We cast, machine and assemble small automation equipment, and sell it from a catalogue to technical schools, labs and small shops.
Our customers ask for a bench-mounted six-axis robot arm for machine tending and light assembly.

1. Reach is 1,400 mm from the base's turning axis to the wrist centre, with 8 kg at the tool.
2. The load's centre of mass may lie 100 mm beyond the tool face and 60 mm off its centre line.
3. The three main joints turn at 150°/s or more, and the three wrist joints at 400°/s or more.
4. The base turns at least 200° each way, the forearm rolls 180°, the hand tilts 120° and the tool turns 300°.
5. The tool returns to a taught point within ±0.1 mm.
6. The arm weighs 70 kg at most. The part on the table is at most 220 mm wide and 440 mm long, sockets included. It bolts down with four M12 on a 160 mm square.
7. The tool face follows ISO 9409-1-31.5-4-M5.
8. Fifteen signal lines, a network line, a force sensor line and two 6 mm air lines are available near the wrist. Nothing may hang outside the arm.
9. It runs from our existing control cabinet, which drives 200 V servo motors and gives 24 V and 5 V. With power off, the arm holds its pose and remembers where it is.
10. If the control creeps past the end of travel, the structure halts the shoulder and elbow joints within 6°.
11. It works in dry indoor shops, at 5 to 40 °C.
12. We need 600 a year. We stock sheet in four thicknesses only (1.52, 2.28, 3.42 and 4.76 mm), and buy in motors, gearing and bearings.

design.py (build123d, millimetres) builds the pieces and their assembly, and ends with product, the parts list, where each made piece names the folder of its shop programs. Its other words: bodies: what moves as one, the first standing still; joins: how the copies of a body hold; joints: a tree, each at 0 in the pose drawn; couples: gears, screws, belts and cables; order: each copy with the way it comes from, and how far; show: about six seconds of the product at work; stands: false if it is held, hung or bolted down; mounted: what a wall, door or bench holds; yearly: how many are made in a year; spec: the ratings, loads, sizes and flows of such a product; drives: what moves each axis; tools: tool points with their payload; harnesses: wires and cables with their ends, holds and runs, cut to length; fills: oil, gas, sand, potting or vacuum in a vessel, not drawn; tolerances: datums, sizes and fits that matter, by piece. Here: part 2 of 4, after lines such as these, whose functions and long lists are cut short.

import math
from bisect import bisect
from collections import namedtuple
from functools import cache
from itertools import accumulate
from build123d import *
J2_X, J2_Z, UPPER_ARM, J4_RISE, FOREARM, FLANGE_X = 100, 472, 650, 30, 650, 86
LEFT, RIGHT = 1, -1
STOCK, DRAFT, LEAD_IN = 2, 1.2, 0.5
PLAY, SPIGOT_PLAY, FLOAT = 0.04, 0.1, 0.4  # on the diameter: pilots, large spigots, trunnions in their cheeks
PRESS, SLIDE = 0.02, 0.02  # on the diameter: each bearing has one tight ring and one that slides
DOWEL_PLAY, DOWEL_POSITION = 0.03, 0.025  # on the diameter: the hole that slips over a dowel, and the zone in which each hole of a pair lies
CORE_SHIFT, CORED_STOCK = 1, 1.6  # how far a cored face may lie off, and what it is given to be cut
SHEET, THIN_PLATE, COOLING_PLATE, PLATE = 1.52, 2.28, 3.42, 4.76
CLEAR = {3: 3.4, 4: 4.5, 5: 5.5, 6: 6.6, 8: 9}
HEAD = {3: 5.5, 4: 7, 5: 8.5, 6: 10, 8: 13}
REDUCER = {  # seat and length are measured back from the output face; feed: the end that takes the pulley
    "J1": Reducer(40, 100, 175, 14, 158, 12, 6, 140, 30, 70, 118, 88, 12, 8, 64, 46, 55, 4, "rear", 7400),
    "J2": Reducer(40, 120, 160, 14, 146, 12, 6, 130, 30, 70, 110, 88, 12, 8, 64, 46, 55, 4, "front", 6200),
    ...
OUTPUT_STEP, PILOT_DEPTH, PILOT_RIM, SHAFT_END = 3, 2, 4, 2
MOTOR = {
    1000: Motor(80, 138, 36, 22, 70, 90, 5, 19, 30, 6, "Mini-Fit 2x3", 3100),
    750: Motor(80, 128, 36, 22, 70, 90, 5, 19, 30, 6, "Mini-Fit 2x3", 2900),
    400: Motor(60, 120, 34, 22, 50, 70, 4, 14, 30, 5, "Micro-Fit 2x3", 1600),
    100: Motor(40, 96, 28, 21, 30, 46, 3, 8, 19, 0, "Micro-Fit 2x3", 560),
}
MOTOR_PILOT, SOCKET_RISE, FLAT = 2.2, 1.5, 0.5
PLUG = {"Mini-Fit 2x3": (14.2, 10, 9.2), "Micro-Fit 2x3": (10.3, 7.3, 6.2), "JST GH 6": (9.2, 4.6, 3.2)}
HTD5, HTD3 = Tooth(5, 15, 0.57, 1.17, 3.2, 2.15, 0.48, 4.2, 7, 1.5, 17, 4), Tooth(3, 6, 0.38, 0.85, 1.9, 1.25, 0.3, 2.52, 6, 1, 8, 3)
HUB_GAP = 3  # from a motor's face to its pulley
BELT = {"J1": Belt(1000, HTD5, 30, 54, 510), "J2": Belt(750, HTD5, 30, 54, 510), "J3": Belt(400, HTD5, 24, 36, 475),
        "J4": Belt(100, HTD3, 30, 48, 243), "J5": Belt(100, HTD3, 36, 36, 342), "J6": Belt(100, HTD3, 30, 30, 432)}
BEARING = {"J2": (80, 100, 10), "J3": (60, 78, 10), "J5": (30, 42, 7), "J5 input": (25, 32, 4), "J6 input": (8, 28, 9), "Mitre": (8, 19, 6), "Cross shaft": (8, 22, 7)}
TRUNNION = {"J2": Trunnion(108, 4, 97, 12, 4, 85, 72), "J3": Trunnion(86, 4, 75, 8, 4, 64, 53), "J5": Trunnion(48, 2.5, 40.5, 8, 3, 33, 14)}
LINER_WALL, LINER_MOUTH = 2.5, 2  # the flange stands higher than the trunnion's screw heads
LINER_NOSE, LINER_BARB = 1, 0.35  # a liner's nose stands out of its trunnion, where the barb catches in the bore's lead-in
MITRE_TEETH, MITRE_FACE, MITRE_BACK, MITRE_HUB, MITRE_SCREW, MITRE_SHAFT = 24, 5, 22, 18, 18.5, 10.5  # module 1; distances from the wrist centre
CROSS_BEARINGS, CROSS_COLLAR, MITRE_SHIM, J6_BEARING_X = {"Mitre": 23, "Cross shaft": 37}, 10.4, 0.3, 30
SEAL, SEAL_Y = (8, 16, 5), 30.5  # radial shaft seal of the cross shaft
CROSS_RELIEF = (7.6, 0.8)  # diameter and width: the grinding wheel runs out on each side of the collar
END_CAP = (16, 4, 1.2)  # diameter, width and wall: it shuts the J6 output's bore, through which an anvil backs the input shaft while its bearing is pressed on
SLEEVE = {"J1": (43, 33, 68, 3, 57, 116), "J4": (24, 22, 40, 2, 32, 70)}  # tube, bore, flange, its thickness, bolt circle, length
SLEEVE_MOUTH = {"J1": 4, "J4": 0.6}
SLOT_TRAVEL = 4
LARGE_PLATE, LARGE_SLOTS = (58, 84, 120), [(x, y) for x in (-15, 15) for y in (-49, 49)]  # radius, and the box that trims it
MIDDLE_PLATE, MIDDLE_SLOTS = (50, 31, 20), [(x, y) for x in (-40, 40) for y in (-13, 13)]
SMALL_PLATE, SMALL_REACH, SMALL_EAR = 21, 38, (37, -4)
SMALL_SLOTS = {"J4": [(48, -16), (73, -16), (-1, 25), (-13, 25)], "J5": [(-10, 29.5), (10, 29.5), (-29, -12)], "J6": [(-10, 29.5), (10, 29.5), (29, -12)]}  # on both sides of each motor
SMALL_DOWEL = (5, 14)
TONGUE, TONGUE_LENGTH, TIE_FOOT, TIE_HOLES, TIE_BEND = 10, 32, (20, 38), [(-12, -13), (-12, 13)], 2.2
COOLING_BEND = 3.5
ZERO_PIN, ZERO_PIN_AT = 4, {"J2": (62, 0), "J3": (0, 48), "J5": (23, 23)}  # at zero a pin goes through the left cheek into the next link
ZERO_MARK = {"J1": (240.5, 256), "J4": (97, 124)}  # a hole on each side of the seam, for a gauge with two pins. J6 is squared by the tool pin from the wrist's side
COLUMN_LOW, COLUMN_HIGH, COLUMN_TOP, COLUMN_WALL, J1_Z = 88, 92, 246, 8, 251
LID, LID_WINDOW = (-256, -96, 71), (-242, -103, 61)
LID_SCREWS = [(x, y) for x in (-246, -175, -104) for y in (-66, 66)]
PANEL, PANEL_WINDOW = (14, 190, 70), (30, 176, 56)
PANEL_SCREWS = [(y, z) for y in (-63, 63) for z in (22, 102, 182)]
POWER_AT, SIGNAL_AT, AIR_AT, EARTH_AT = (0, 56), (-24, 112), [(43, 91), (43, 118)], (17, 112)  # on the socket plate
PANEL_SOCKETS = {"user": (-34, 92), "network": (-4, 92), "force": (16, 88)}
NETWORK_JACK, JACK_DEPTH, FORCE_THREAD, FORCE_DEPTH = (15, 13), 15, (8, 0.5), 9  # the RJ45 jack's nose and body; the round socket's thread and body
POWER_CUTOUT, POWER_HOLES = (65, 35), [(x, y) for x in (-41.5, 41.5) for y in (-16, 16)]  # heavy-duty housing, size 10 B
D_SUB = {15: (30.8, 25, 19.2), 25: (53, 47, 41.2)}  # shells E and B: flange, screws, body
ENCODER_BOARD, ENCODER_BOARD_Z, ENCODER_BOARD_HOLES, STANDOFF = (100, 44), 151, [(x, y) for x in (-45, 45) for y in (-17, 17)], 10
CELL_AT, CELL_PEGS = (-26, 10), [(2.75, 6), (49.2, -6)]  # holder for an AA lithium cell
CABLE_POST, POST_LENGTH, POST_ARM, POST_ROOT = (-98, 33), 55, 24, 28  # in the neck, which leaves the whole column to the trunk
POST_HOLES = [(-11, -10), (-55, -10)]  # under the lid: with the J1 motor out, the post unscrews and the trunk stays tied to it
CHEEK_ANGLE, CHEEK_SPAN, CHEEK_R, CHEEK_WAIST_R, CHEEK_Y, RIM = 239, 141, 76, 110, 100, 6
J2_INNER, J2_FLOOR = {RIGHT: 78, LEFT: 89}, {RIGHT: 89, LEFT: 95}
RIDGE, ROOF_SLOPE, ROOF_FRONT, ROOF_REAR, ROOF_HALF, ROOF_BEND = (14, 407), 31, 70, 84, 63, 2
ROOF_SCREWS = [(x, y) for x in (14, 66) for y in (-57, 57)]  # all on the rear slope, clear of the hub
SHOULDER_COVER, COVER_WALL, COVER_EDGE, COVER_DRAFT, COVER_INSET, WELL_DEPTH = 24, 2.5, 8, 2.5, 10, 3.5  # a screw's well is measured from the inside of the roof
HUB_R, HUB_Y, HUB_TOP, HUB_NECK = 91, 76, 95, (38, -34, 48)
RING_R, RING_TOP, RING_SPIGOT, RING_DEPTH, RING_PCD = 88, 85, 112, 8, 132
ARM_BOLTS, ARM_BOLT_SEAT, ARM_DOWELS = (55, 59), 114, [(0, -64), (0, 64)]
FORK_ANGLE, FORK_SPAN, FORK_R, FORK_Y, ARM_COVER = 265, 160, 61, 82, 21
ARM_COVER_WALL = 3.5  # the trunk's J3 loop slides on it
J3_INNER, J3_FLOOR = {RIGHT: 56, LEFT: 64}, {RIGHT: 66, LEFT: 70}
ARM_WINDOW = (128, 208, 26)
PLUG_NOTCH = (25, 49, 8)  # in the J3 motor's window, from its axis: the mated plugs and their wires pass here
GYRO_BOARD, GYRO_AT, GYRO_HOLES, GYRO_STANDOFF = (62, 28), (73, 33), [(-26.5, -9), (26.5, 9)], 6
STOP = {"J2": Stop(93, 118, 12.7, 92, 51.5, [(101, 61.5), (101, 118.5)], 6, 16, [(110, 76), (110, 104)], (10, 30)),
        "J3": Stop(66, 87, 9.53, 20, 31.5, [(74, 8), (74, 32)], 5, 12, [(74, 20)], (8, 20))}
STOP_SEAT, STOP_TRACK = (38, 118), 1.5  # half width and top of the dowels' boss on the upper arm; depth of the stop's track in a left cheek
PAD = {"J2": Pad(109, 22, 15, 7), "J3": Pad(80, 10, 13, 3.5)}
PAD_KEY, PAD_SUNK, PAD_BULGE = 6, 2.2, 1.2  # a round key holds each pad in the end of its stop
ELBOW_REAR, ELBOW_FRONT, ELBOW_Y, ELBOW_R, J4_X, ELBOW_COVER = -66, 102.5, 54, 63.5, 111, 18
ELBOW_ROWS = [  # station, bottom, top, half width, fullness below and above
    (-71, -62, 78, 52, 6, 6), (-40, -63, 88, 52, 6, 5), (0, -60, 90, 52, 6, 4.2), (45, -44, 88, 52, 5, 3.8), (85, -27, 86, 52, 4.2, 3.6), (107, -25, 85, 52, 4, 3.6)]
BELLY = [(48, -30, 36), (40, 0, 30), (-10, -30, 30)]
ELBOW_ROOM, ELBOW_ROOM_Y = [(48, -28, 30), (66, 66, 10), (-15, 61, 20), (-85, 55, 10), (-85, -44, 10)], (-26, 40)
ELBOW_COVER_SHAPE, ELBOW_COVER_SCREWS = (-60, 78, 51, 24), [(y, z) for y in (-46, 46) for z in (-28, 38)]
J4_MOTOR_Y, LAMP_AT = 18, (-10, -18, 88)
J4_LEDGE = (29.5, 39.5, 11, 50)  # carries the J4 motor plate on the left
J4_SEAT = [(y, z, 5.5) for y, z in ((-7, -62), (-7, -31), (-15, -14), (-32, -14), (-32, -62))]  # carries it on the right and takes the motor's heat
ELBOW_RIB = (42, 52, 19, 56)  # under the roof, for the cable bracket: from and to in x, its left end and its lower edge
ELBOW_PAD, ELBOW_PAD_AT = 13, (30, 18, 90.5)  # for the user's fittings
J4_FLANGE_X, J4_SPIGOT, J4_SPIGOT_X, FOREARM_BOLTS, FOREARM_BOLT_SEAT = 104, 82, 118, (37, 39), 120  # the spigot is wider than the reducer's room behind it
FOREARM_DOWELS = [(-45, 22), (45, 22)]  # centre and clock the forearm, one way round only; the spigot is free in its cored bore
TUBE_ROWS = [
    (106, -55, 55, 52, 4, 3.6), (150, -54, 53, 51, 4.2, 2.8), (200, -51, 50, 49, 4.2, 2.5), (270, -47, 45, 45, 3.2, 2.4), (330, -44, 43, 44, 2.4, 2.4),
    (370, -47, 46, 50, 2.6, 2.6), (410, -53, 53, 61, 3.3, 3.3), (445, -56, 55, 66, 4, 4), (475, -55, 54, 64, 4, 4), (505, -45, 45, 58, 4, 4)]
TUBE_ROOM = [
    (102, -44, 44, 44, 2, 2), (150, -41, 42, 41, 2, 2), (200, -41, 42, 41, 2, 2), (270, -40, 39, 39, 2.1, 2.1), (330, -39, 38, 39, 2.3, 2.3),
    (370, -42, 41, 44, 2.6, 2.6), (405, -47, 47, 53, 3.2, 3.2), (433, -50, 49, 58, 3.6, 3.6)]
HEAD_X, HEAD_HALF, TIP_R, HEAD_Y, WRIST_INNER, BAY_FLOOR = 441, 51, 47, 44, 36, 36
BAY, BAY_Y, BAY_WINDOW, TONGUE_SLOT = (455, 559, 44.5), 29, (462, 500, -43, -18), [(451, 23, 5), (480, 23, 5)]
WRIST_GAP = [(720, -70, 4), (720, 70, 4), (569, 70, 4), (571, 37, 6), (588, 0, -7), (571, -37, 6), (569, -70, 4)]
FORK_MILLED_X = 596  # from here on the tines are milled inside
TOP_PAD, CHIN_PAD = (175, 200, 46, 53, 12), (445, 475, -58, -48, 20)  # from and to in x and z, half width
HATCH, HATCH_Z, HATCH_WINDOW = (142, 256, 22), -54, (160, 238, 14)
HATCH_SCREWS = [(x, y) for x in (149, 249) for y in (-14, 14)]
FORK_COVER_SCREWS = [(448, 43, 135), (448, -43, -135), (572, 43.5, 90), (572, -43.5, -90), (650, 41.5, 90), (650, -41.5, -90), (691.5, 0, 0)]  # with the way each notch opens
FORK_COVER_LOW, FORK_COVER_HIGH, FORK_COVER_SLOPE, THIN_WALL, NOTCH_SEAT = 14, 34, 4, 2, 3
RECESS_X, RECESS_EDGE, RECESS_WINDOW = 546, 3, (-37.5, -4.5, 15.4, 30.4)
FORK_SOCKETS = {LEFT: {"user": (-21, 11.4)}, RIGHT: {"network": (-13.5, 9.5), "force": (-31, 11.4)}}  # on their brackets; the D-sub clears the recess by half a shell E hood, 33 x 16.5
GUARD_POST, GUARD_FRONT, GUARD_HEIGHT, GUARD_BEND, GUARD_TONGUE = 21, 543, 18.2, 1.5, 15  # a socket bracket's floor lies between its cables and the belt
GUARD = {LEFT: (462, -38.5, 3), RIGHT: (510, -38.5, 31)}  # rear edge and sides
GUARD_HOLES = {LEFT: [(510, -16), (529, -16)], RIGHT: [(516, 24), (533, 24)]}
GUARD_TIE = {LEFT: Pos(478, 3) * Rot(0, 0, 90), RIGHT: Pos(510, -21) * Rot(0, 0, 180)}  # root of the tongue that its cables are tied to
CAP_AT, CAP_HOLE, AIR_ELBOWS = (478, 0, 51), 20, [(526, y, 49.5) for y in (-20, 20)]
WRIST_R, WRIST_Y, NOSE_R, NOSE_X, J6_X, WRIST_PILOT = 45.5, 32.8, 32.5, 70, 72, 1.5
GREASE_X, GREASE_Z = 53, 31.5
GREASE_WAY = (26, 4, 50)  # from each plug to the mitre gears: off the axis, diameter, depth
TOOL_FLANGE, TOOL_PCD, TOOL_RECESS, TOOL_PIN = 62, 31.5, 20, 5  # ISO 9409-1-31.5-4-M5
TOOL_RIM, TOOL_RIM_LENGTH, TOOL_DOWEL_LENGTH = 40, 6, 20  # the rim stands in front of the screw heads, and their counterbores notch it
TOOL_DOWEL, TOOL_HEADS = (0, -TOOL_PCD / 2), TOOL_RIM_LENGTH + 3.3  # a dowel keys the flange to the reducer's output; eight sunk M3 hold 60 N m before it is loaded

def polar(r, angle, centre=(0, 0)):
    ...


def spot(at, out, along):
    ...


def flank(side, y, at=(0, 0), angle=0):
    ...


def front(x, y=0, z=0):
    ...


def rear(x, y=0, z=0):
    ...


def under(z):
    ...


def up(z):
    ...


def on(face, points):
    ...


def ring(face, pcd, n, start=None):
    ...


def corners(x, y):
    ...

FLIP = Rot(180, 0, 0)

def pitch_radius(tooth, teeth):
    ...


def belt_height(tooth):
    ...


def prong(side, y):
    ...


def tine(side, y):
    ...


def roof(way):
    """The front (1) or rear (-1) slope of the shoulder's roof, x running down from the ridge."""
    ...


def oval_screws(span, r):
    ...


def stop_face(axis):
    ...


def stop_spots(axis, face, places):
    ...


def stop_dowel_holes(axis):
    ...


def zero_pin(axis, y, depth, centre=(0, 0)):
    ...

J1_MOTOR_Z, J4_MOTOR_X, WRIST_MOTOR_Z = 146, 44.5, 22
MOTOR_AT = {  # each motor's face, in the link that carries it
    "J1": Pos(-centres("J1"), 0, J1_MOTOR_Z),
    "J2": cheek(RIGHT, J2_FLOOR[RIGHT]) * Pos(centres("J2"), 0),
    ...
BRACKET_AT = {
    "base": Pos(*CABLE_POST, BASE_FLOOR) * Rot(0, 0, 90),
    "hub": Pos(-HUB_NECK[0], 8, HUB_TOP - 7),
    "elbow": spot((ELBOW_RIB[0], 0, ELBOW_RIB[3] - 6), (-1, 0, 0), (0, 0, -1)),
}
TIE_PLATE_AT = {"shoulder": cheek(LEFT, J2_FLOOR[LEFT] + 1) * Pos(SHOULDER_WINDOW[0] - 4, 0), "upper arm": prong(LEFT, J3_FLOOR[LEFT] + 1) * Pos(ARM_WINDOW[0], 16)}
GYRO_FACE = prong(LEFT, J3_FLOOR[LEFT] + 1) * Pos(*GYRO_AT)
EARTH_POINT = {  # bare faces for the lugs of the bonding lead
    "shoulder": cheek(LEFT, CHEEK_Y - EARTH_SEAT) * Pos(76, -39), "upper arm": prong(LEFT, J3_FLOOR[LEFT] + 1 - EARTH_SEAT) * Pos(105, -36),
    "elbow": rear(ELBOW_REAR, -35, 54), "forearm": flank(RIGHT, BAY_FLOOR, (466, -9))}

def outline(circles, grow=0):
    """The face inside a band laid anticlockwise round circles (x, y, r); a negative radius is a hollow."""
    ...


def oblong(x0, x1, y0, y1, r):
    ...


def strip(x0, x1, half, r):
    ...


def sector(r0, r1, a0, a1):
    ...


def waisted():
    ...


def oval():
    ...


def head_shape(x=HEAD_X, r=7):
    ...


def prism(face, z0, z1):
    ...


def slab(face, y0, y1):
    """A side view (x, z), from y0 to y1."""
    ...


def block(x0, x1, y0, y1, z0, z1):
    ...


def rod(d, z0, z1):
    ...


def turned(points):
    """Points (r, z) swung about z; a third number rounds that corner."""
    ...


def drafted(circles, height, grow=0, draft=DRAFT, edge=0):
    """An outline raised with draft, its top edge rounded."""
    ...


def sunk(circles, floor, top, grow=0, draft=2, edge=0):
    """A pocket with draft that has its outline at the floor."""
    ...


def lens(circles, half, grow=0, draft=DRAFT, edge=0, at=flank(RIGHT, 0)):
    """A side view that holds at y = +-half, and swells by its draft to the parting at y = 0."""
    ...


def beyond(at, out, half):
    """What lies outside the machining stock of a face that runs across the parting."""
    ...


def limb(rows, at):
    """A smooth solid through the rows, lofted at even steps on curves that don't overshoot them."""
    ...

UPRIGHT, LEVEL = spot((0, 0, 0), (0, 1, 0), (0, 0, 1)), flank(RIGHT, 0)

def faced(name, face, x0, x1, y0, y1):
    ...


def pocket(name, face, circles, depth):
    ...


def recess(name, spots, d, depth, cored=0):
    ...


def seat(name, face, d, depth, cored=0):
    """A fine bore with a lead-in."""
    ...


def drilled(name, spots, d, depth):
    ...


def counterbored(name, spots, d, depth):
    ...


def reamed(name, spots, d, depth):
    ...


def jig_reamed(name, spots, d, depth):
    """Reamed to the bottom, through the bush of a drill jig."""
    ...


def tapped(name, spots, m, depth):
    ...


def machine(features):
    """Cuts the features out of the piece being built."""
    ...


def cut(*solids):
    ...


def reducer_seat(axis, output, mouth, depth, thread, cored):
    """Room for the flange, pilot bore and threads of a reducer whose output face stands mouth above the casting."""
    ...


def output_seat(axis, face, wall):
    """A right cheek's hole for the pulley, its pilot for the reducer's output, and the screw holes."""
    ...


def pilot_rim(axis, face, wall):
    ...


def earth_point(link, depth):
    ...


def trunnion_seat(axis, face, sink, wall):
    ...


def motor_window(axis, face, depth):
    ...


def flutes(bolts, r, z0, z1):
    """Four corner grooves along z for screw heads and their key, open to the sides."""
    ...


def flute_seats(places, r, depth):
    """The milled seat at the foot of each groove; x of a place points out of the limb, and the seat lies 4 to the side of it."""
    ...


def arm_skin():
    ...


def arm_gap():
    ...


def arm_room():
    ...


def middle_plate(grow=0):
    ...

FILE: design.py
def arm_features():
    motor = MOTOR_AT["J3"]
    drive, cables = prong(RIGHT, J3_FLOOR[RIGHT]), prong(LEFT, J3_FLOOR[LEFT])
    features = []
    for side in (RIGHT, LEFT):
        features += [faced("cover face", prong(side, FORK_Y), -FORK_R - 6, FORK_SPAN + FORK_R + 6, -FORK_R - 4, FORK_R + 4),
                     tapped("cover screws", on(prong(side, FORK_Y), oval_screws(FORK_SPAN - 14, FORK_R)), 4, 9),
                     *flute_seats([flank(side, HUB_Y, (way * ARM_BOLTS[0], ARM_BOLT_SEAT + 4), 90 - 90 * way) for way in (1, -1)], 7, HUB_Y - ARM_BOLTS[1] + 8)]
    return [*features, pilot_rim("J3", drive, J3_FLOOR[RIGHT] - J3_INNER[RIGHT]),
            pocket("stop seat", flank(LEFT, HUB_Y + STOCK, angle=90), strip(HUB_TOP - 8, STOP_SEAT[1] + 3, STOP_SEAT[0] + 3, 6), STOCK),
            stop_dowel_holes("J2"), *earth_point("upper arm", 8.5), zero_pin("J3", J3_FLOOR[LEFT] + 1, 8, (0, UPPER_ARM)),
            recess("J3 screw face", [drive * up(1)], REDUCER["J3"].out_pcd + 12, 1), *output_seat("J3", drive, J3_FLOOR[RIGHT] - J3_INNER[RIGHT] - PILOT_DEPTH),
            pocket("motor plate seat", motor * up(FORK_Y - J3_FLOOR[RIGHT]), middle_plate(2.5), FORK_Y - J3_FLOOR[RIGHT]), motor_window("J3", motor, 11),
            pocket("plug notch", motor, strip(*PLUG_NOTCH, 5), 11), tapped("motor plate screws", on(motor, MIDDLE_SLOTS), 4, 14),
            *trunnion_seat("J3", cables, 1, J3_FLOOR[LEFT] - J3_INNER[LEFT]),
            pocket("cable window", cables * up(1), strip(*ARM_WINDOW, 20), 9),
            tapped("tie plate", on(TIE_PLATE_AT["upper arm"], TIE_HOLES), 4, 8), tapped("gyro board", on(GYRO_FACE, GYRO_HOLES), 3, 9.5),
            faced("root", under(HUB_TOP), -85, 85, -HUB_Y - 4, HUB_Y + 4)]


def arm_jig_features():
    root = under(HUB_TOP)
    return [drilled("root screws", on(root, corners(*ARM_BOLTS)), CLEAR[8], ARM_BOLT_SEAT - HUB_TOP + 1), jig_reamed("dowels", on(root, ARM_DOWELS), 6 + DOWEL_PLAY, 10)]


def make_upper_arm():
    with BuildPart() as arm:
        add(arm_skin())
        cut(arm_gap(), arm_room())
        machine(arm_features() + arm_jig_features())
    return arm.part


@cache
def elbow_skin():
    with BuildPart() as skin:
        add(limb(ELBOW_ROWS, LEVEL))
        add(lens(BELLY, 47, edge=9))
        add(drafted([(0, 0, ELBOW_R)], ELBOW_Y + STOCK, 1.2).moved(flank(RIGHT, 0)))
        x, y, z = ELBOW_PAD_AT
        add(lens(oblong(x - ELBOW_PAD / 2, x + ELBOW_PAD / 2, z - 8, z, 1.5), y + ELBOW_PAD / 2, edge=1))
        pads = [(*polar(STOP["J3"].dowels[0][0], -STOP["J3"].middle + angle), 9) for angle in (-18, 0, 18)]
        add(drafted([(0, 0, ELBOW_R), *pads], ELBOW_Y + STOCK, 1.2).moved(flank(LEFT, 0)))
        cut(beyond((ELBOW_REAR, 0, 0), (-1, 0, 0), ELBOW_Y), beyond((ELBOW_FRONT, 0, 0), (1, 0, 0), ELBOW_Y))
    return skin.part


@cache
def elbow_room():
    with BuildPart() as room:
        add(slab(outline(ELBOW_ROOM), *ELBOW_ROOM_Y))
        fillet([edge for face in room.faces().filter_by(Axis.Y) for edge in face.edges()], 6)
        cut(block(J4_MOTOR_X + COOLING_PLATE - STOCK, 90, J4_LEDGE[0], 50, *J4_LEDGE[2:]))
        cut(prism(outline(J4_SEAT), J4_MOTOR_X + COOLING_PLATE - STOCK, 90).moved(front(0)), block(*ELBOW_RIB[:2], -50, *ELBOW_RIB[2:], 90))
        add(rod(REDUCER["J4"].body - 6, -38, 10).moved(front(ELBOW_FRONT, 0, J4_RISE)))
        add(rod(REDUCER["J3"].body - 6, 0, ELBOW_Y + 8).moved(flank(RIGHT, 0)))
        add(rod(BEARING["J3"][0] + 2, 0, ELBOW_Y + 8).moved(flank(LEFT, 0)))
    return room.part


def elbow_features():
    left, output, (cored, outer, width) = flank(LEFT, ELBOW_Y), J3_INNER[RIGHT] + PILOT_DEPTH, BEARING["J3"]
    (x, y, z), (_, edge, low, high) = ELBOW_PAD_AT, J4_LEDGE
    return [*(faced("side", flank(side, ELBOW_Y), -75, 95, -75, 75) for side in (LEFT, RIGHT)),
            seat("bearing seat", left, outer - PRESS, width, cored), recess("cable hole", [left * up(-width)], outer - 5, 6, cored), zero_pin("J3", ELBOW_Y, 6),
            tapped("stop screws", stop_spots("J3", stop_face("J3"), STOP["J3"].screws), STOP["J3"].m, 11),
            stop_dowel_holes("J3"), pocket("right motor plate seat", rear(J4_MOTOR_X + COOLING_PLATE - STOCK), oblong(-10, 25, -53.5, 0, 10), STOCK),
            pocket("motor plate seat", rear(J4_MOTOR_X + COOLING_PLATE - STOCK, edge), oblong(0, 22, low - 10, high + 10, 10), STOCK),
            pocket("between the pads", Pos(x, 0, z + 0.5), strip(-ELBOW_PAD, ELBOW_PAD, y - ELBOW_PAD / 2, 6), 2), tapped("pads", on(up(z + 0.5), [(x, -y), (x, y)]), 5, 8),
            drilled("J4 zero mark", [Pos(ZERO_MARK["J4"][0], 0, ELBOW_ROWS[-2][2])], ZERO_PIN, 4),
            *reducer_seat("J3", flank(RIGHT, output), output - ELBOW_Y, 13, 13, REDUCER["J3"].body - 8),
            faced("front", front(ELBOW_FRONT, 0, J4_RISE), -62, 62, -62, 62),
            *reducer_seat("J4", front(J4_X, 0, J4_RISE), J4_X - ELBOW_FRONT, 28, 7, REDUCER["J4"].body - 8),
            faced("cover face", rear(ELBOW_REAR), -62, 62, -70, 80), tapped("cover screws", on(rear(ELBOW_REAR), ELBOW_COVER_SCREWS), 3, 8), tapped("earth screw", [EARTH_POINT["elbow"]], 4, 8),
            recess("lamp seat", [Pos(LAMP_AT) * up(3)], 18, 3), tapped("lamp", [Pos(LAMP_AT)], 12, 10)]


def elbow_jig_features():
    return [tapped("motor plate screws", [place * up(COOLING_PLATE) * FLIP for place in on(MOTOR_AT["J4"], SMALL_SLOTS["J4"])], 4, 10),
            tapped("cable bracket", on(BRACKET_AT["elbow"], TIE_HOLES), 4, 11.5)]


def make_elbow_housing():
    with BuildPart() as elbow:
        add(elbow_skin())
        cut(elbow_room())
        machine(elbow_features() + elbow_jig_features())
    return elbow.part


@cache
def forearm_skin():
    with BuildPart() as skin:
        add(limb(TUBE_ROWS, LEVEL))
        add(lens(head_shape(HEAD_X - 1), HEAD_Y + STOCK + 1, 0.3, draft=2))
        for side in (LEFT, RIGHT):
            cut(sunk(strip(HEAD_X - 1.5, 760, 90, 5), HEAD_Y + STOCK, 80).moved(flank(side, 0)))
        add(lens(oblong(HATCH[0] - 2, HATCH[1] + 2, HATCH_Z - STOCK, -36, 3), HATCH[2] + 2))
        add([lens(oblong(*pad[:4], 2), pad[4], edge=1.5) for pad in (TOP_PAD, CHIN_PAD)])
        cut(beyond((J4_X, 0, 0), (-1, 0, 0), ELBOW_Y), *(groove.moved(spot((0, 0, 0), (1, 0, 0), (0, 0, 1))) for groove in flutes(FOREARM_BOLTS[::-1], 5, FOREARM_BOLT_SEAT, 330)))
    return skin.part


@cache
def forearm_gap():
    return slab(outline(WRIST_GAP), CORED_STOCK - WRIST_INNER, WRIST_INNER - CORED_STOCK)

@cache
def forearm_room():
    with BuildPart() as room:
        add(block(415, BAY[1], -BAY_Y, BAY_Y, -BAY[2] - 0.5, BAY[2] + 0.5))
        fillet(room.edges(), 3)
        add(limb(TUBE_ROOM, LEVEL))
        add(prism(outline(strip(*HATCH_WINDOW, 8)), HATCH_Z - 10, -20))
    return room.part


def forearm_features():
    r, drive, features = REDUCER["J5"], tine(RIGHT, HEAD_Y), []
    for side in (RIGHT, LEFT):
        face, floor, wall = flank(side, HEAD_Y), flank(side, BAY_FLOOR), BAY_FLOOR - BAY_Y + 3
        window = oblong(*BAY_WINDOW[:2], *sorted(-side * z for z in BAY_WINDOW[2:]), 6)
        features += [faced("cover face", face, HEAD_X - 0.5, FOREARM + TIP_R + 8, -58, 58), tapped("cover screws", on(face, FORK_COVER_SCREWS), 3, 5.8),
                     pocket("motor bay", face, strip(*BAY, 6), HEAD_Y - BAY_FLOOR), pocket("cable window", floor, window, wall), tapped("socket bracket", on(floor, GUARD_HOLES[side]), 3, 9),
                     *(motor_window(axis, flank(side, BAY_FLOOR, (MOTOR_AT[axis].position.X, MOTOR_AT[axis].position.Z)), wall) for axis in ("J5", "J6")),
                     *flute_seats([flank(side, ELBOW_Y - 2, (FOREARM_BOLT_SEAT + 4, way * FOREARM_BOLTS[1]), 90 * way) for way in (1, -1)], 5, ELBOW_Y - FOREARM_BOLTS[0] + 3.5)]
    return [*features, pocket("tongue slot", flank(LEFT, HEAD_Y), TONGUE_SLOT, HEAD_Y - BAY_Y + 1),
            *output_seat("J5", drive, HEAD_Y - WRIST_INNER - WRIST_PILOT), counterbored("J5 screw heads", ring(drive, r.out_pcd, r.out_n), 6.5, 3),
            seat("J5 input bearing", drive, BEARING["J5 input"][1] + SLIDE, BEARING["J5 input"][2] + 0.3),
            pocket("fork", up(HEAD_HALF + 4), strip(FORK_MILLED_X, FOREARM + 2 * TIP_R, WRIST_INNER, 9.6), 2 * HEAD_HALF + 8),
            zero_pin("J5", HEAD_Y, 10, (FOREARM, 0)), tapped("earth screw", [EARTH_POINT["forearm"]], 4, 9),
            drilled("J4 zero mark", [Pos(ZERO_MARK["J4"][1], 0, TUBE_ROWS[0][2])], ZERO_PIN, 4),
            *trunnion_seat("J5", tine(LEFT, HEAD_Y - TRUNNION["J5"].thick), TRUNNION["J5"].thick, HEAD_Y - TRUNNION["J5"].thick - WRIST_INNER + CORED_STOCK),
            *(tapped("motor plate screws", on(MOTOR_AT[axis], SMALL_SLOTS[axis]), 4, 9) for axis in ("J5", "J6")),
            faced("hatch face", under(HATCH_Z), HATCH[0] - 6, HATCH[1] + 8, -30, 30), tapped("hatch screws", on(under(HATCH_Z), HATCH_SCREWS), 3, 6),
            recess("cap seat", [Pos(CAP_AT) * up(5)], 36, 5), recess("cap hole", [Pos(CAP_AT)], CAP_HOLE, 8),
            recess("air elbow seats", [Pos(at) * up(4) for at in AIR_ELBOWS], 18, 4), tapped("air elbows", [Pos(at) for at in AIR_ELBOWS], 12, 7),
            faced("root", rear(J4_X), -62, 62, -62, 62)]


def forearm_jig_features():
    root = rear(J4_X)
    return [drilled("root screws", on(root, corners(*FOREARM_BOLTS)), CLEAR[5], FOREARM_BOLT_SEAT - J4_X + 1), jig_reamed("dowels", on(root, FOREARM_DOWELS), SMALL_DOWEL[0] + DOWEL_PLAY, 9)]


def make_forearm():
    with BuildPart() as forearm:
        add(forearm_skin())
        cut(forearm_gap(), forearm_room())
        machine(forearm_features() + forearm_jig_features())
    return forearm.part


@cache
def wrist_skin():
    with BuildPart() as skin:
        add(lens([(0, 0, WRIST_R)], WRIST_Y + STOCK, edge=4, at=flank(RIGHT, 0, angle=180)))
        add(rod(2 * NOSE_R, 0, NOSE_X + 5).moved(front(0)))
        cut(beyond((NOSE_X, 0, 0), (1, 0, 0), NOSE_R))
    return skin.part


@cache
def wrist_room():
    with BuildPart() as room:
        add(turned([(0, -WRIST_Y - 8), (18, -WRIST_Y - 8), (18, -20), (29, -20, 5), (29, 26), (37, 26, 2), (37, WRIST_Y + 8), (0, WRIST_Y + 8)]).moved(flank(RIGHT, 0, angle=180)))
        add(turned([(0, 0), (11.5, 0), (11.5, 46), (20, 46, 2), (20, NOSE_X + 8), (0, NOSE_X + 8)]).moved(front(0)))
    return room.part


def wrist_features():
    left, output, (_, outer, width) = flank(LEFT, WRIST_Y), WRIST_INNER + WRIST_PILOT, BEARING["J5"]
    plugs = [Pos(GREASE_X, 0) * face for face in (up(GREASE_Z), under(-GREASE_Z))]
    return [*(faced("side", flank(side, WRIST_Y), -52, 52, -50, 50) for side in (LEFT, RIGHT)),
            seat("bearing seat", left, outer - PRESS, width, 34), recess("inner ring relief", [left * up(-width)], outer - 4, 2, 34),
            *reducer_seat("J5", flank(RIGHT, output), output - WRIST_Y, 8.5, 7, 34),
            faced("nose", front(NOSE_X), -38, 38, -36, 36), *reducer_seat("J6", front(J6_X) * Rot(0, 0, 30), J6_X - NOSE_X, 18, 6, 21),
            seat("J6 input bearing", front(J6_X - REDUCER["J6"].seat - 18), BEARING["J6 input"][1] + SLIDE, 19, 21), zero_pin("J5", WRIST_Y, 5),
            drilled("grease ways", [front(J6_X - REDUCER["J6"].seat, 0, way * GREASE_WAY[0]) for way in (1, -1)], *GREASE_WAY[1:]),
            *(feature for plug in plugs for feature in (counterbored("grease plug seat", [plug * up(2)], 10, 2), tapped("grease plug", [plug], 4, 5.6)))]


def make_wrist_housing():
    with BuildPart() as wrist:
        add(wrist_skin())
        cut(wrist_room())
        machine(wrist_features())
    return wrist.part


# ---- Moulded covers: the rim lies on z = 0. Each form is its outside, and what the core takes out of it

def oval_form(shape, screws, depth, wall):
    floor = depth - wall - WELL_DEPTH
    well = turned([(0, floor), (4.1, floor), (4.3, depth + 1), (0, depth + 1)])
    boss = turned([(0, -1), (4, -1), (4.3, floor - 2.2), (6.1, floor - 2), (6.3, depth), (0, depth)])
    pin = turned([(0, 0), (2.45, 0), (2.2, floor), (0, floor)])
    places = on(Location(), screws)
    outside = drafted(shape, depth, 0, COVER_DRAFT, COVER_EDGE).cut(*(well.moved(p) for p in places))
    inside = drafted(shape, depth - wall, -wall, COVER_DRAFT, COVER_EDGE - wall).cut(*(boss.moved(p) for p in places))
    return outside, [inside, *(pin.moved(p) for p in places)]


def notches(screws, wall):
    return [sunk([(x, y, 3.4), (*polar(20, way, (x, y)), 6 + 8 * (way % 90 > 0))], NOTCH_SEAT if not wall else -1, 40, wall) for x, y, way in screws]


def screw_pins(screws):
    return [turned([(0, 0), (1.75, 0), (1.7, NOTCH_SEAT), (0, NOTCH_SEAT)]).moved(p) for p in on(Location(), screws)]


def shoulder_cover_form():
    return oval_form(waisted(), oval_screws(CHEEK_SPAN, CHEEK_R), SHOULDER_COVER, COVER_WALL)


def arm_cover_form():
    return oval_form(oval(), oval_screws(FORK_SPAN - 14, FORK_R), ARM_COVER, ARM_COVER_WALL)


def elbow_cover_form():
    low, high, half, r = ELBOW_COVER_SHAPE
    screws = [(y, z, 0 if y > 0 else 180) for y, z in ELBOW_COVER_SCREWS]
    outside, inside = (drafted(oblong(-half, half, low, high, r), ELBOW_COVER - wall, -wall, 6, 13 - wall).cut(*notches(screws, wall)) for wall in (0, THIN_WALL))
    return outside, [inside, *screw_pins(screws)]


def fork_cover_body(wall):
    """High over the motors, with bevelled edges; a ramp down to the wrist; a recess for the user's sockets."""
    low, high = FORK_COVER_LOW, FORK_COVER_HIGH
    crown = Pos(RECESS_X, 0, high) * Rot(0, -FORK_COVER_SLOPE, 0)
    tail = high - 130 * math.tan(math.radians(FORK_COVER_SLOPE))
    side_view = [(720, -20, 5), (720, low - 5, 5), (614, low + 70, -70), (RECESS_X + 4, high - 40, 40), (RECESS_X - 130, tail - 5, 5), (RECESS_X - 130, -60, 5)]
    body = (drafted(head_shape(), high + 5, -wall, COVER_DRAFT) & slab(outline(side_view, -wall), -70, 70)).solid()
    top = [f for f in body.faces() if f.normal_at().Z > 0.5]
    body = body.fillet(4.5 - wall, [e for f in top for e in f.edges() if sum(e in g.edges() for g in top) == 1])
    bevels = [block(-130, 80, -30, 30, -wall, 20).moved(crown * Pos(0, way * 39, 0) * Rot(-45 * way, 0, 0)) for way in (1, -1)]
    step = sunk(oblong(RECESS_X, 720, -90, -RECESS_EDGE, 1), low + 0.4 - wall, high + 5, wall, draft=1)
    return body.cut(*bevels).cut(step).cut(*notches(FORK_COVER_SCREWS, wall))


def fork_cover_window():
    return sunk(oblong(*RECESS_WINDOW, 1.5), -THIN_WALL - 0.6, 1, draft=1).moved(front(RECESS_X))


def fork_cover_form():
    return fork_cover_body(0), [fork_cover_body(THIN_WALL), *screw_pins(FORK_COVER_SCREWS)]


def moulded(form, windows=()):
    outside, hollows = form
    with BuildPart() as cover:
        add(outside)
        cut(*hollows, *windows)
    return cover.part


def make_shoulder_cover():
    return moulded(shoulder_cover_form())


def make_arm_cover():
    return moulded(arm_cover_form())


def make_elbow_cover():
    return moulded(elbow_cover_form())


def make_fork_cover():
    return moulded(fork_cover_form(), [fork_cover_window()])


# ---- Turned pieces but for the ring and the tool flange. A profile is its outside and its bore, each a list of (diameter, from, to)

def contour(steps, way, edge=LEAD_IN, nose=()):
    """The points (r, z) of an outside (way 1) or a bore (-1), with a lead-in on each proud edge; a nose takes the place of the first."""
    points = []
    for k, (d, z0, z1) in enumerate(steps):
        for z, other, inward in ((z0, k - 1, 1), (z1, k + 1, -1)):
            proud = not 0 <= other < len(steps) or way * (d - steps[other][0]) > 0
            c = min(edge, (z1 - z0) / 4)
            points += [(d / 2 - way * c, z), (d / 2, z + inward * c)][::inward] if proud else [(d / 2, z)]
    return [*nose, *points[2:]] if nose else points


def lathe_piece(profile, features=(), edge=LEAD_IN):
    outside, bore = profile
    inner = contour(bore, -1, edge) if bore else [(0, outside[0][1]), (0, outside[-1][2])]
    with BuildPart() as piece:
        with BuildSketch(Plane.XZ):
            Polygon(*contour(outside, 1, edge), *inner[::-1], align=None)
        revolve(axis=Axis.Z)
        machine(features)
    return piece.part


OUTPUT_Y = {"J2": J2_INNER[RIGHT] + PILOT_DEPTH, "J3": J3_INNER[RIGHT] + PILOT_DEPTH, "J5": WRIST_INNER + WRIST_PILOT}
TRUNNION_Y = {"J2": J2_FLOOR[LEFT], "J3": J3_FLOOR[LEFT], "J5": HEAD_Y - TRUNNION["J5"].thick}
BEARING_Y = {"J2": RING_TOP, "J3": ELBOW_Y, "J5": WRIST_Y}
PULLEY_REACH = {  # from the end of the reducer's shaft to the middle of the belt
    "J1": J1_Z - REDUCER["J1"].length - SHAFT_END - J1_MOTOR_Z - belt_height(HTD5), "J2": J2_FLOOR[RIGHT] + belt_height(HTD5) - OUTPUT_Y["J2"],
    "J3": J3_FLOOR[RIGHT] + belt_height(HTD5) - OUTPUT_Y["J3"], "J4": J4_X - REDUCER["J4"].length - SHAFT_END - J4_MOTOR_X - belt_height(HTD3),
    "J5": BAY_FLOOR + belt_height(HTD3) - OUTPUT_Y["J5"]}
PULLEY_SCREW = {"J1": (30, 0), "J2": (40, 4.5), "J3": (35, 6.5), "J4": (16, 0), "J5": (16, 4.5)}  # length, and how deep the heads lie


def pulley_top(axis):
    return PULLEY_REACH[axis] + BELT[axis].tooth.face / 2


def pulley_tips(axis):
    return round(2 * (pitch_radius(BELT[axis].tooth, BELT[axis].large) - BELT[axis].tooth.land), 2)


def reducer_pulley_profile(axis):
    r, belt, top, sink = REDUCER[axis], BELT[axis], pulley_top(axis), PULLEY_SCREW[axis][1]
    teeth = (math.ceil(pulley_tips(axis) + 4), top - belt.tooth.face, top)
    if r.feed == "rear":
        return [(r.shaft + 3.5, -1.5, teeth[1]), teeth], [(r.shaft + PLAY, -1.5, 0), (r.bore, 0, top)]
    hub = [(r.shaft, 0, teeth[1])]
    if axis == "J5":  # runs in a bearing of the right tine
        journal, shoulder = BEARING["J5 input"][0], HEAD_Y - OUTPUT_Y[axis]
        hub = [(journal + PRESS / 2, 0, shoulder), (journal + 2, shoulder, teeth[1])]
    return [(r.bore - PLAY, -2, 0), *hub, teeth], [(r.bore - 4, -2, top - sink), (r.in_pcd + HEAD[r.in_m] + 1, top - sink, top)]


def groove_circles(tooth, teeth, k=0):
    """An HTD groove: a round bottom, and flanks that open into the tip radii."""
    r, angle = pitch_radius(tooth, teeth) - tooth.land, 360 * k / teeth
    half = math.degrees(math.asin(tooth.mouth / 2 / (r - tooth.tip)))
    return [(*polar(r - tooth.tip, angle - half), tooth.tip), (*polar(r - tooth.depth + tooth.groove / 2, angle), -tooth.groove / 2), (*polar(r - tooth.tip, angle + half), tooth.tip)]


def toothed(tooth, teeth, grow=0):
    return outline([circle for k in range(teeth) for circle in groove_circles(tooth, teeth, k)], grow)


def reducer_pulley_features(axis):
    r, heads = REDUCER[axis], pulley_top(axis) - PULLEY_SCREW[axis][1]
    return [drilled("screw holes", ring(up(heads), r.in_pcd, 6), CLEAR[r.in_m], heads + 0.3)]


def make_reducer_pulley(axis):
    with BuildPart() as pulley:
        add(lathe_piece(reducer_pulley_profile(axis), reducer_pulley_features(axis), 0.3))
        add(prism(toothed(BELT[axis].tooth, BELT[axis].large), -5, pulley_top(axis) + 5), mode=Mode.INTERSECT)
    return pulley.part


def trunnion_profile(axis):
    """The journal slides in its bearing, which centres the trunnion before its screws are tightened: the reducer alone places the link."""
    t, (journal, _, width), y = TRUNNION[axis], BEARING[axis], TRUNNION_Y[axis]
    shoulder = BEARING_Y[axis] - y + 0.5
    bore = [(t.bore, BEARING_Y[axis] - y - width, t.thick)]
    if axis == "J5":  # it also carries the cross shaft's bearings, with the seal between them
        (a, b), (_, small, thick), large = (at - y for at in CROSS_BEARINGS.values()), BEARING["Mitre"], BEARING["Cross shaft"][1]
        bore = [(small + SLIDE / 2, a, a + thick), (t.bore, a + thick, SEAL_Y - y), (SEAL[1], SEAL_Y - y, b), (large + SLIDE / 2, b, t.thick)]
    return [(journal - SLIDE, bore[0][1], shoulder), (t.pilot - FLOAT, shoulder, 0), (t.flange, 0, t.thick)], bore


def trunnion_features(axis):
    t = TRUNNION[axis]
    return [drilled("screw holes", ring(up(t.thick), t.pcd, t.n), CLEAR[t.m], t.thick + 0.5), tapped("jacking holes", ring(up(t.thick), t.pcd, 2, 0), t.m, t.thick + 1.5)]


def make_trunnion(axis):
    return lathe_piece(trunnion_profile(axis), trunnion_features(axis))


def liner_profile(axis):
    t = TRUNNION[axis]
    end = trunnion_profile(axis)[1][0][1] - t.thick - LINER_NOSE
    return [(t.bore + 4 * PRESS, end, 0), (t.pcd - 2 * t.m - 1, 0, LINER_WALL)], [(t.bore - 2 * LINER_WALL, end, LINER_WALL)]


def liner_nose(axis):
    """The points (r, z) of the ramp, the barb's crest and its back."""
    r, (d, end, _) = TRUNNION[axis].bore / 2, liner_profile(axis)[0][0]
    return [(r - SPIGOT_PLAY, end), (r + LINER_BARB, end + LINER_NOSE), (d / 2, end + LINER_NOSE + LINER_BARB)]


def flared_piece(profile, mouth, features=(), nose=()):
    outside, ((bore, low, high),) = profile
    with BuildPart() as piece:
        add(turned([*contour(outside, 1, 0.3, nose), (bore / 2, high, mouth), (bore / 2, low, mouth)]))
        machine(features)
    return piece.part


def make_liner(axis):
    return flared_piece(liner_profile(axis), LINER_MOUTH, nose=liner_nose(axis))


def sleeve_profile(axis):
    tube, bore, flange, thick, _, length = SLEEVE[axis]
    return [(tube, -length, 0), (flange, 0, thick)], [(bore, -length, thick)]


def sleeve_features(axis):
    _, _, _, thick, pcd, _ = SLEEVE[axis]
    return [drilled("screw holes", ring(up(thick), pcd, 3), CLEAR[3], thick + 0.5)]


def make_cable_sleeve(axis):
    return flared_piece(sleeve_profile(axis), SLEEVE_MOUTH[axis], sleeve_features(axis))


def ring_profile():
    top, (_, outer, width) = RING_TOP - HUB_Y, BEARING["J2"]
    return [(RING_SPIGOT - SPIGOT_PLAY, -RING_DEPTH, 0), (2 * RING_R, 0, top)], [(outer - 6, -RING_DEPTH, top - width), (outer - PRESS, top - width, top)]


def ring_features():
    holes = ring(up(RING_TOP - HUB_Y), RING_PCD, 6)
    return [drilled("screw holes", holes, CLEAR[5], RING_TOP - HUB_Y + 0.5), counterbored("screw heads", holes, 10, 5.5),
            reamed("J2 zero pin", on(up(RING_TOP - HUB_Y), [ZERO_PIN_AT["J2"]]), ZERO_PIN, 6)]


def make_bearing_ring():
    return lathe_piece(ring_profile(), ring_features())


def tool_flange_profile():
    top = FLANGE_X - J6_X
    return [(TOOL_FLANGE, -1.5, top - TOOL_RIM_LENGTH), (TOOL_RIM, top - TOOL_RIM_LENGTH, top)], [(REDUCER["J6"].out_d + PLAY, -1.5, 0), (12, 0, top - 4), (TOOL_RECESS, top - 4, top)]


def tool_flange_features():
    r, top = REDUCER["J6"], FLANGE_X - J6_X
    heads = ring(up(top), r.out_pcd, r.out_n)
    return [drilled("screw holes", heads, CLEAR[r.out_m], top + 0.5), counterbored("screw heads", heads, 6, TOOL_HEADS), reamed("dowel", on(up(top), [TOOL_DOWEL]), SMALL_DOWEL[0] - PRESS, top + 1),
            tapped("tool screws", ring(up(top), TOOL_PCD, 4), 5, top + 2), reamed("tool pin", on(up(top), [polar(TOOL_PCD / 2, 90)]), TOOL_PIN, top + 1)]


def make_tool_flange():
    return lathe_piece(tool_flange_profile(), tool_flange_features())


def cross_shaft_profile():
    d, collar, pulley = BEARING["Cross shaft"][0], CROSS_BEARINGS["Cross shaft"] + BEARING["Cross shaft"][2], BAY_FLOOR + HUB_GAP + HTD3.hub
    return [(d + PRESS / 4, MITRE_SHAFT, collar), (CROSS_COLLAR, collar, pulley), (d, pulley, BAY_FLOOR + MOTOR[100].shaft_length)], []


def cross_shaft_features():
    r = BEARING["Cross shaft"][0] / 2
    return [pocket("set screw flat", front(r, 0, z), [(-5, 0, 2.2), (5, 0, 2.2)], FLAT) for z in (MITRE_SCREW, BAY_FLOOR + belt_height(HTD3))]


def cross_shaft_reliefs():
    (_, low, high), (d, width) = cross_shaft_profile()[0][1], CROSS_RELIEF
    return [(d, low - width, low), (d, high, high + width)]


def make_cross_shaft():
    with BuildPart() as shaft:
        add(lathe_piece(cross_shaft_profile(), cross_shaft_features()))
        with BuildSketch(Plane.XZ):
            for d, low, high in cross_shaft_reliefs():
                with Locations((d / 2, low)):
                    Rectangle((CROSS_COLLAR - d) / 2, high - low, align=Align.MIN)
        revolve(axis=Axis.Z, mode=Mode.SUBTRACT)
    return shaft.part


def forearm_flange_shape():
    _, low, high, half, _, _ = TUBE_ROWS[0]
    return oblong(-half, half, low, high, 29)


def forearm_flange_features():
    r, back, top = REDUCER["J4"], J4_FLANGE_X - J4_X, J4_SPIGOT_X - J4_X
    return [recess("room for the reducer", [under(back)], r.body + 2, -back - PILOT_DEPTH), seat("J4 output pilot", under(-PILOT_DEPTH), r.out_d, PILOT_DEPTH),
            recess("sleeve hole", [up(top)], SLEEVE["J4"][0] + 0.2, top + 1), drilled("J4 output screws", ring(up(top), r.out_pcd, r.out_n), CLEAR[r.out_m], top + 0.5),
            tapped("sleeve screws", ring(up(top), SLEEVE["J4"][4], 3), 3, top + 1), tapped("forearm screws", on(up(0), corners(*FOREARM_BOLTS)), 5, 1.8 - back),
            reamed("dowels", on(up(0), FOREARM_DOWELS), SMALL_DOWEL[0] - PRESS, 0.5 - back)]


def make_forearm_flange():
    with BuildPart() as flange:
        extrude(outline(forearm_flange_shape()), J4_X - J4_FLANGE_X, dir=(0, 0, -1))
        Cylinder(J4_SPIGOT / 2, J4_SPIGOT_X - J4_X, align=(Align.CENTER, Align.CENTER, Align.MIN))
        chamfer(flange.edges().group_by(Axis.Z)[-1], LEAD_IN)
        machine(forearm_flange_features())
    return flange.part


# ---- Sheet metal. A blank is its outline and its holes; a tongue takes a cable tie

def holes(points, d):
    return [[(p[0], p[1], d / 2)] for p in points]


def slots(points, d):
    return [[(x - SLOT_TRAVEL / 2, y, d / 2), (x + SLOT_TRAVEL / 2, y, d / 2)] for x, y in points]


def shifted(shapes, at):
    return [[(x + at[0], y + at[1], r) for x, y, r in shape] for shape in shapes]


Tongue = namedtuple("Tongue", "place length arm root bend", defaults=[Location(), TONGUE_LENGTH, 0, 0, TIE_BEND])
POST_TONGUE = Tongue(length=POST_LENGTH, arm=POST_ARM, root=POST_ROOT)
LONG_TONGUE = Tongue(length=64, root=16)  # holds the trunk far down the upper arm's window, to give J3 its free length


def tongue_face(start, end, arm=0, root=0):
    with BuildSketch() as tongue:
        with Locations(((start + end) / 2, 0)):
            Rectangle(end - start, TONGUE)
        if root:
            side = [(start, root / 2), (end - 22, root / 2), (end - 13, TONGUE / 2)]
            Polygon(*((x, -y) for x, y in side), *side[::-1], align=None)
        if arm:
            with Locations((end - TONGUE / 2, arm / 2)):
                Rectangle(TONGUE, arm)
        with Locations((end - TONGUE / 2, arm - 2) if arm else (end - 2, 0)):
            RectangleRounded(4, TONGUE + 4, 1, rotation=90 if arm else 0)
    return tongue.face()


def sheet_piece(blank, thick, tongue=None):
    shape, openings = blank
    with BuildPart() as piece:
        with BuildSketch():
            add(shape)
            add([outline(opening) for opening in openings], mode=Mode.SUBTRACT)
        extrude(amount=thick)
        if tongue:  # bent down where the blank ends
            half = max(TONGUE, tongue.root) / 2
            add(slab(sector(tongue.bend, tongue.bend + thick, 0, 90), -half, half).moved(tongue.place * up(-tongue.bend)))
            add(prism(tongue_face(tongue.bend, tongue.length, tongue.arm, tongue.root), tongue.bend, tongue.bend + thick).moved(tongue.place * Rot(0, 90, 0)))
    return piece.part


PLATE_TONGUE = {"J6": Tongue(Pos(-7, 40.3) * Rot(0, 0, 90), arm=24, bend=COOLING_BEND)}


def plate_thickness(axis):
    """The small motors shed their heat into the castings through plates of aluminium."""
    return COOLING_PLATE if BELT[axis].watts == 100 else PLATE


def plate_screws(axis):
    return {100: (SMALL_SLOTS.get(axis), 4), 400: (MIDDLE_SLOTS, 4)}.get(BELT[axis].watts, (LARGE_SLOTS, 5))


def motor_plate_blank(axis):
    motor, (points, m), s = MOTOR[BELT[axis].watts], plate_screws(axis), SMALL_PLATE
    if axis == "J3":
        shape = outline(middle_plate())
    elif motor.frame == 80:
        r, length, width = LARGE_PLATE
        shape = (outline([(0, 0, r)]) & outline(strip(-length / 2, length / 2, width / 2, 2))).face()
    elif axis == "J4":
        tip = SMALL_SLOTS[axis][1][0] + 2
        shape = outline([(5 - s, 5 - s, 5), (tip, 6 - s, 6), (tip, -3, 6), (46, 13, -10), (9, 36.5, 5), (10 - s, 31.5, 10)])
    else:
        reach, (ear, edge) = PLATE_TONGUE[axis].place.position.Y if axis == "J6" else SMALL_REACH, SMALL_EAR
        circles = [(5 - s, 5 - s, 5), (ear - 5, 5 - s, 5), (ear - 5, edge - 5, 5), (s + 5, edge + 5, -5), (s - 5, reach - 5, 5), (5 - s, reach - 5, 5)]
        shape = outline(circles if axis == "J6" else [(-x, y, r) for x, y, r in circles[::-1]])
    return shape, [[(0, 0, motor.pilot / 2 + 0.1)], *holes([polar(motor.pcd / 2, 45 + 90 * k) for k in range(4)], CLEAR[motor.m]), *slots(points, CLEAR[m])]


def make_motor_plate(axis):
    return sheet_piece(motor_plate_blank(axis), plate_thickness(axis), PLATE_TONGUE.get(axis))


def cable_bracket_blank():
    return outline(strip(-TIE_FOOT[0], 0, TIE_FOOT[1] / 2, 4)), holes(TIE_HOLES, CLEAR[4])


def make_cable_bracket():
    return sheet_piece(cable_bracket_blank(), THIN_PLATE, Tongue())


def cable_post_blank():
    x, y = POST_HOLES[1]
    return outline(oblong(x - 6, 0, y - 6, TIE_FOOT[1] / 2, 2)), holes(POST_HOLES, CLEAR[4])


def make_cable_post():
    return sheet_piece(cable_post_blank(), THIN_PLATE, POST_TONGUE)


def tie_plate_blank(tongue=Tongue()):
    foot, openings = cable_bracket_blank()
    return (foot + tongue_face(-1, tongue.length, root=tongue.root)).face(), openings


def make_tie_plate(tongue=Tongue()):
    return sheet_piece(tie_plate_blank(tongue), THIN_PLATE)


def base_lid_blank():
    return outline(strip(*LID, 6)), holes(LID_SCREWS, CLEAR[4])


def make_base_lid():
    return sheet_piece(base_lid_blank(), SHEET)


def hatch_blank():
    return outline(strip(*HATCH, 5)), holes(HATCH_SCREWS, CLEAR[3])

def make_forearm_hatch():
    return sheet_piece(hatch_blank(), SHEET)


def d_sub_cutout(pins):
    _, screws, body = D_SUB[pins]
    return [strip(-body / 2 - 0.3, body / 2 + 0.3, 5.3, 1.5), [(-screws / 2, 0, 1.6)], [(screws / 2, 0, 1.6)]]


def socket_cutouts(sockets):
    w, h = (size / 2 + 0.1 for size in NETWORK_JACK)
    cutouts = {"user": d_sub_cutout(15), "network": [strip(-w, w, h, 0.5)], "force": holes([(0, 0)], FORCE_THREAD[0] + 0.2)}
    return [shape for name, at in sockets.items() for shape in shifted(cutouts[name], at)]


GUARD_FOLD = GUARD_FRONT - SHEET - GUARD_BEND


def guard_floor(side, front_edge=GUARD_FOLD):
    back, low, high = GUARD[side]
    with BuildSketch() as floor:
        with Locations((back, low)):
            Rectangle(front_edge - back, high - low, align=Align.MIN)
        fillet([v for v in floor.vertices() if abs(v.X - GUARD_FOLD) > 1], 3)
        add(tongue_face(-1, GUARD_TONGUE).moved(GUARD_TIE[side]))
    return floor.face(), holes(GUARD_HOLES[side], CLEAR[3])


def make_socket_bracket(side):
    _, low, high = GUARD[side]
    with BuildPart() as bracket:
        add(sheet_piece(guard_floor(side), SHEET))
        add(slab(sector(GUARD_BEND, GUARD_BEND + SHEET, 270, 360), low, high).moved(Pos(GUARD_FOLD, 0, GUARD_BEND + SHEET)))
        with BuildSketch(Plane(front(GUARD_FRONT))) as wall:
            with Locations((low, GUARD_BEND + SHEET)):
                Rectangle(high - low, GUARD_HEIGHT - GUARD_BEND - SHEET, align=Align.MIN)
            fillet(wall.vertices().group_by(Axis.Y)[-1], 3)
            add([outline(opening) for opening in socket_cutouts(FORK_SOCKETS[side])], mode=Mode.SUBTRACT)
        extrude(amount=-SHEET)
        if side == RIGHT:  # the jack's opening runs right through the bend
            y, half = FORK_SOCKETS[side]["network"][0], NETWORK_JACK[0] / 2 + 0.1
            cut(prism(outline(oblong(GUARD_FOLD - SHEET, GUARD_FRONT + 1, y - half, y + half, 0.5)), 0, GUARD_HEIGHT / 2))
    return bracket.part


def socket_plate_blank():
    w, h = POWER_CUTOUT
    openings = holes([*PANEL_SCREWS, EARTH_AT], CLEAR[4]) + holes(AIR_AT, 12.3) + shifted(holes(ENCODER_BOARD_HOLES, CLEAR[3]), (0, ENCODER_BOARD_Z))
    openings += shifted([strip(-w / 2, w / 2, h / 2, 3), *holes(POWER_HOLES, CLEAR[4])], POWER_AT) + shifted(d_sub_cutout(25), SIGNAL_AT)
    return outline(oblong(-PANEL[2], PANEL[2], *PANEL[:2], 6)), openings + socket_cutouts(PANEL_SOCKETS)


def make_socket_plate():
    return sheet_piece(socket_plate_blank(), SHEET)


def make_shoulder_roof():
    setback = ROOF_BEND * math.tan(math.radians(ROOF_SLOPE))
    with BuildPart() as sheet:
        add(slab(sector(ROOF_BEND, ROOF_BEND + SHEET, 90 - ROOF_SLOPE, 90 + ROOF_SLOPE), -ROOF_HALF, ROOF_HALF).moved(up(-ROOF_BEND / math.cos(math.radians(ROOF_SLOPE)))))
        for way, length in ((1, ROOF_FRONT), (-1, ROOF_REAR)):
            with BuildSketch(Plane(Pos(-RIDGE[0], 0, -RIDGE[1]) * roof(way))) as slope:
                with Locations(((setback + length) / 2, 0)):
                    Rectangle(length - setback, 2 * ROOF_HALF)
                fillet(slope.vertices().group_by(Axis.X)[-1], 10)
                if way < 0:
                    with Locations(*ROOF_SCREWS):
                        Circle(CLEAR[4] / 2, mode=Mode.SUBTRACT)
            extrude(amount=SHEET)
    return sheet.part


def stop_pads(axis):
    """Where each pad stands on the stop, x toward the ledge; its face is radial."""
    return [Rot(0, 0, way * STOP[axis].half) * Pos(PAD[axis].r, -way * PAD[axis].length) * Rot(0, 0, way * 90) for way in (-1, 1)]


def stop_blank(axis):
    s, pad = STOP[axis], PAD[axis]
    land = s.half - math.degrees(pad.stroke / pad.r)
    with BuildSketch() as blank:
        add(sector(s.inner, s.outer, -land, land))
        for way, place in zip((1, -1), stop_pads(axis)):  # each pad lies in a step that is open to the outside, its corner round for a 4 mm cutter
            with Locations(place * Pos(0, way * pad.width / 2)):
                RectangleRounded(2 * pad.length, 2 * (pad.width + PAD_BULGE), 2, align=(Align.MIN, Align.CENTER), mode=Mode.SUBTRACT)
            with Locations(place * Pos(-PAD_SUNK, 0)):
                Circle(PAD_KEY / 2 + 0.05, mode=Mode.SUBTRACT)
        rounded = [v for e in blank.edges().filter_by(GeomType.CIRCLE) if e.radius < 2.5 for v in e.vertices()]
        fillet([v for v in blank.vertices() if v not in rounded], 0.4)
    return blank.face(), []


def stop_features(axis):
    s = STOP[axis]
    heads = stop_spots(axis, up(s.thick), s.screws)
    return [drilled("screw holes", heads, CLEAR[s.m], s.thick + 0.5), counterbored("screw heads", heads, HEAD[s.m] + 1, s.m),
            reamed("dowels", stop_spots(axis, up(s.thick), s.dowels), s.dowel[0] + DOWEL_PLAY, s.thick + 0.5)]


def make_stop(axis):
    """Milled from flat bar: no stocked sheet is this thick."""
    with BuildPart() as stop:
        add(sheet_piece(stop_blank(axis), STOP[axis].thick))
        machine(stop_features(axis))
    return stop.part


def stop_pad_blank(axis):
    with BuildSketch() as blank:
        RectangleRounded(PAD[axis].length, PAD[axis].width, 1, align=(Align.MIN, Align.CENTER))
        with Locations((-PAD_SUNK, 0)):
            Circle(PAD_KEY / 2)
        fillet([v for v in blank.vertices() if abs(v.X) < 0.1 and abs(v.Y) < PAD_KEY / 2], 0.3)
    return blank.face(), []


def make_stop_pad(axis):
    return sheet_piece(stop_pad_blank(axis), STOP[axis].thick)


def board_blank(size, points, *more):
    return outline(strip(-size[0] / 2, size[0] / 2, size[1] / 2, 2)), [*holes(points, 3.2), *more]


def make_encoder_board():
    return sheet_piece(board_blank(ENCODER_BOARD, ENCODER_BOARD_HOLES, *shifted(holes(CELL_PEGS, 2.6), CELL_AT)), 1.6)


def make_gyro_board():
    return sheet_piece(board_blank(GYRO_BOARD, GYRO_HOLES), 1.6)


# ---- Bought parts

def output_thickness(r):
    return r.seat - 2.5


def output_threads(r):
    return ring(Location(), r.out_pcd, r.out_n), r.out_m, min(2.4 * r.out_m, output_thickness(r) - 1)


def shaft_end(r):
    return under(-r.length - SHAFT_END) if r.feed == "rear" else Location()


def input_threads(r):
    return ring(shaft_end(r), r.in_pcd, 6), r.in_m, 2.5 * r.in_m


def motor_threads(motor):
    return ring(Location(), motor.pcd, 4), motor.m, 2.5 * motor.m


def thread_holes(spots, m, depth):
    add([rod(m, -depth, 0).moved(place) for place in spots], mode=Mode.SUBTRACT)


def make_reducer_housing(axis):
    """Circular spline and outer race of the crossed roller bearing; capped behind where the pulley is in front."""
    r = REDUCER[axis]
    with BuildPart() as housing:
        add(rod(r.body - PLAY, -r.length, -OUTPUT_STEP))
        chamfer(housing.edges().filter_by(GeomType.CIRCLE), 0.8)
        add(rod(r.od, -r.seat, r.flange - r.seat))
        thread_holes(ring(up(r.flange - r.seat), r.pcd, r.n), CLEAR[r.m], r.flange)
        cut(rod(r.out_d + 0.2, -output_thickness(r) - 0.1, 0), rod(r.shaft + 0.2, 1.5 * (r.feed == "front") - r.length, 0), rod(0.7 * r.body + 0.4, 2.8 - r.length, 3.2 + r.flange - r.length))
    return housing.part


def make_reducer_output(axis):
    r = REDUCER[axis]
    with BuildPart() as output:
        add(rod(r.out_d - PLAY, -output_thickness(r), 0))
        chamfer(output.edges().filter_by(GeomType.CIRCLE), LEAD_IN)
        thread_holes(*output_threads(r))
        Hole(r.shaft / 2 + 0.4)
        if not r.bore:
            cut(rod(SMALL_DOWEL[0], -7, 0).moved(Pos(TOOL_DOWEL)))
            machine([seat("end cap", Location(), *END_CAP[:2])])
    return output.part


def make_reducer_input(axis):
    r = REDUCER[axis]
    with BuildPart() as shaft:
        add(rod(0.7 * r.body, 3 - r.length, 3 + r.flange - r.length))  # cam
        if r.bore:
            add(rod(r.shaft, -r.length - SHAFT_END * (1 if r.feed == "rear" else -1), -1 * (r.feed == "rear")))
            cut(rod(r.bore, -2 * r.length, 1))
            thread_holes(*input_threads(r))
        else:
            add(rod(r.shaft, MITRE_SHAFT - J6_X, -output_thickness(r) - 0.5))
            cut(block(r.shaft / 2 - FLAT, r.shaft, -5, 5, MITRE_SHAFT - J6_X, MITRE_BACK - J6_X))
    return shaft.part


def motor_sockets(motor):
    """The mouths of the power socket and of the encoder's."""
    return [front(motor.frame / 2 + SOCKET_RISE, 0, z) for z in (motor.brake + motor.encoder + 8 - motor.length, motor.encoder / 2 - motor.length)]


def socket(mouth, plug):
    w, h, deep = PLUG[plug]
    add(block(-w / 2 - 1.5, w / 2 + 1.5, -h / 2 - 1.5, h / 2 + 1.5, -10, 0).moved(mouth))
    cut(block(-w / 2, w / 2, -h / 2, h / 2, -deep, 0).moved(mouth))


def motor_frame(motor, z0, z1, corner):
    with BuildSketch(Plane.XY.offset(z0)) as square:
        Rectangle(motor.frame, motor.frame)
        chamfer(square.vertices(), corner * motor.frame)
    extrude(square.sketch, z1 - z0)


def make_motor_stator(watts):
    motor = MOTOR[watts]
    back = motor.brake + motor.encoder - motor.length
    with BuildPart() as stator:
        motor_frame(motor, -3 * motor.m, 0, 0.085)
        motor_frame(motor, back, -3 * motor.m, 0.2)
        add(rod(motor.pilot, 0, MOTOR_PILOT))
        thread_holes(*motor_threads(motor))
        socket(motor_sockets(motor)[0], motor.plug)
        cut(rod(motor.shaft + 0.1, back, MOTOR_PILOT), rod(motor.frame / 2 + 1, back + 5.9, -9.9))
    return stator.part


def make_motor_brake(watts):
    motor = MOTOR[watts]
    back = motor.encoder - motor.length
    with BuildPart() as brake:
        motor_frame(motor, back, back + motor.brake, 0.17)
        cut(rod(motor.shaft + 0.1, back, 0), rod(0.7 * motor.frame + 1, back + 7.8, back + 12.2))
    return brake.part
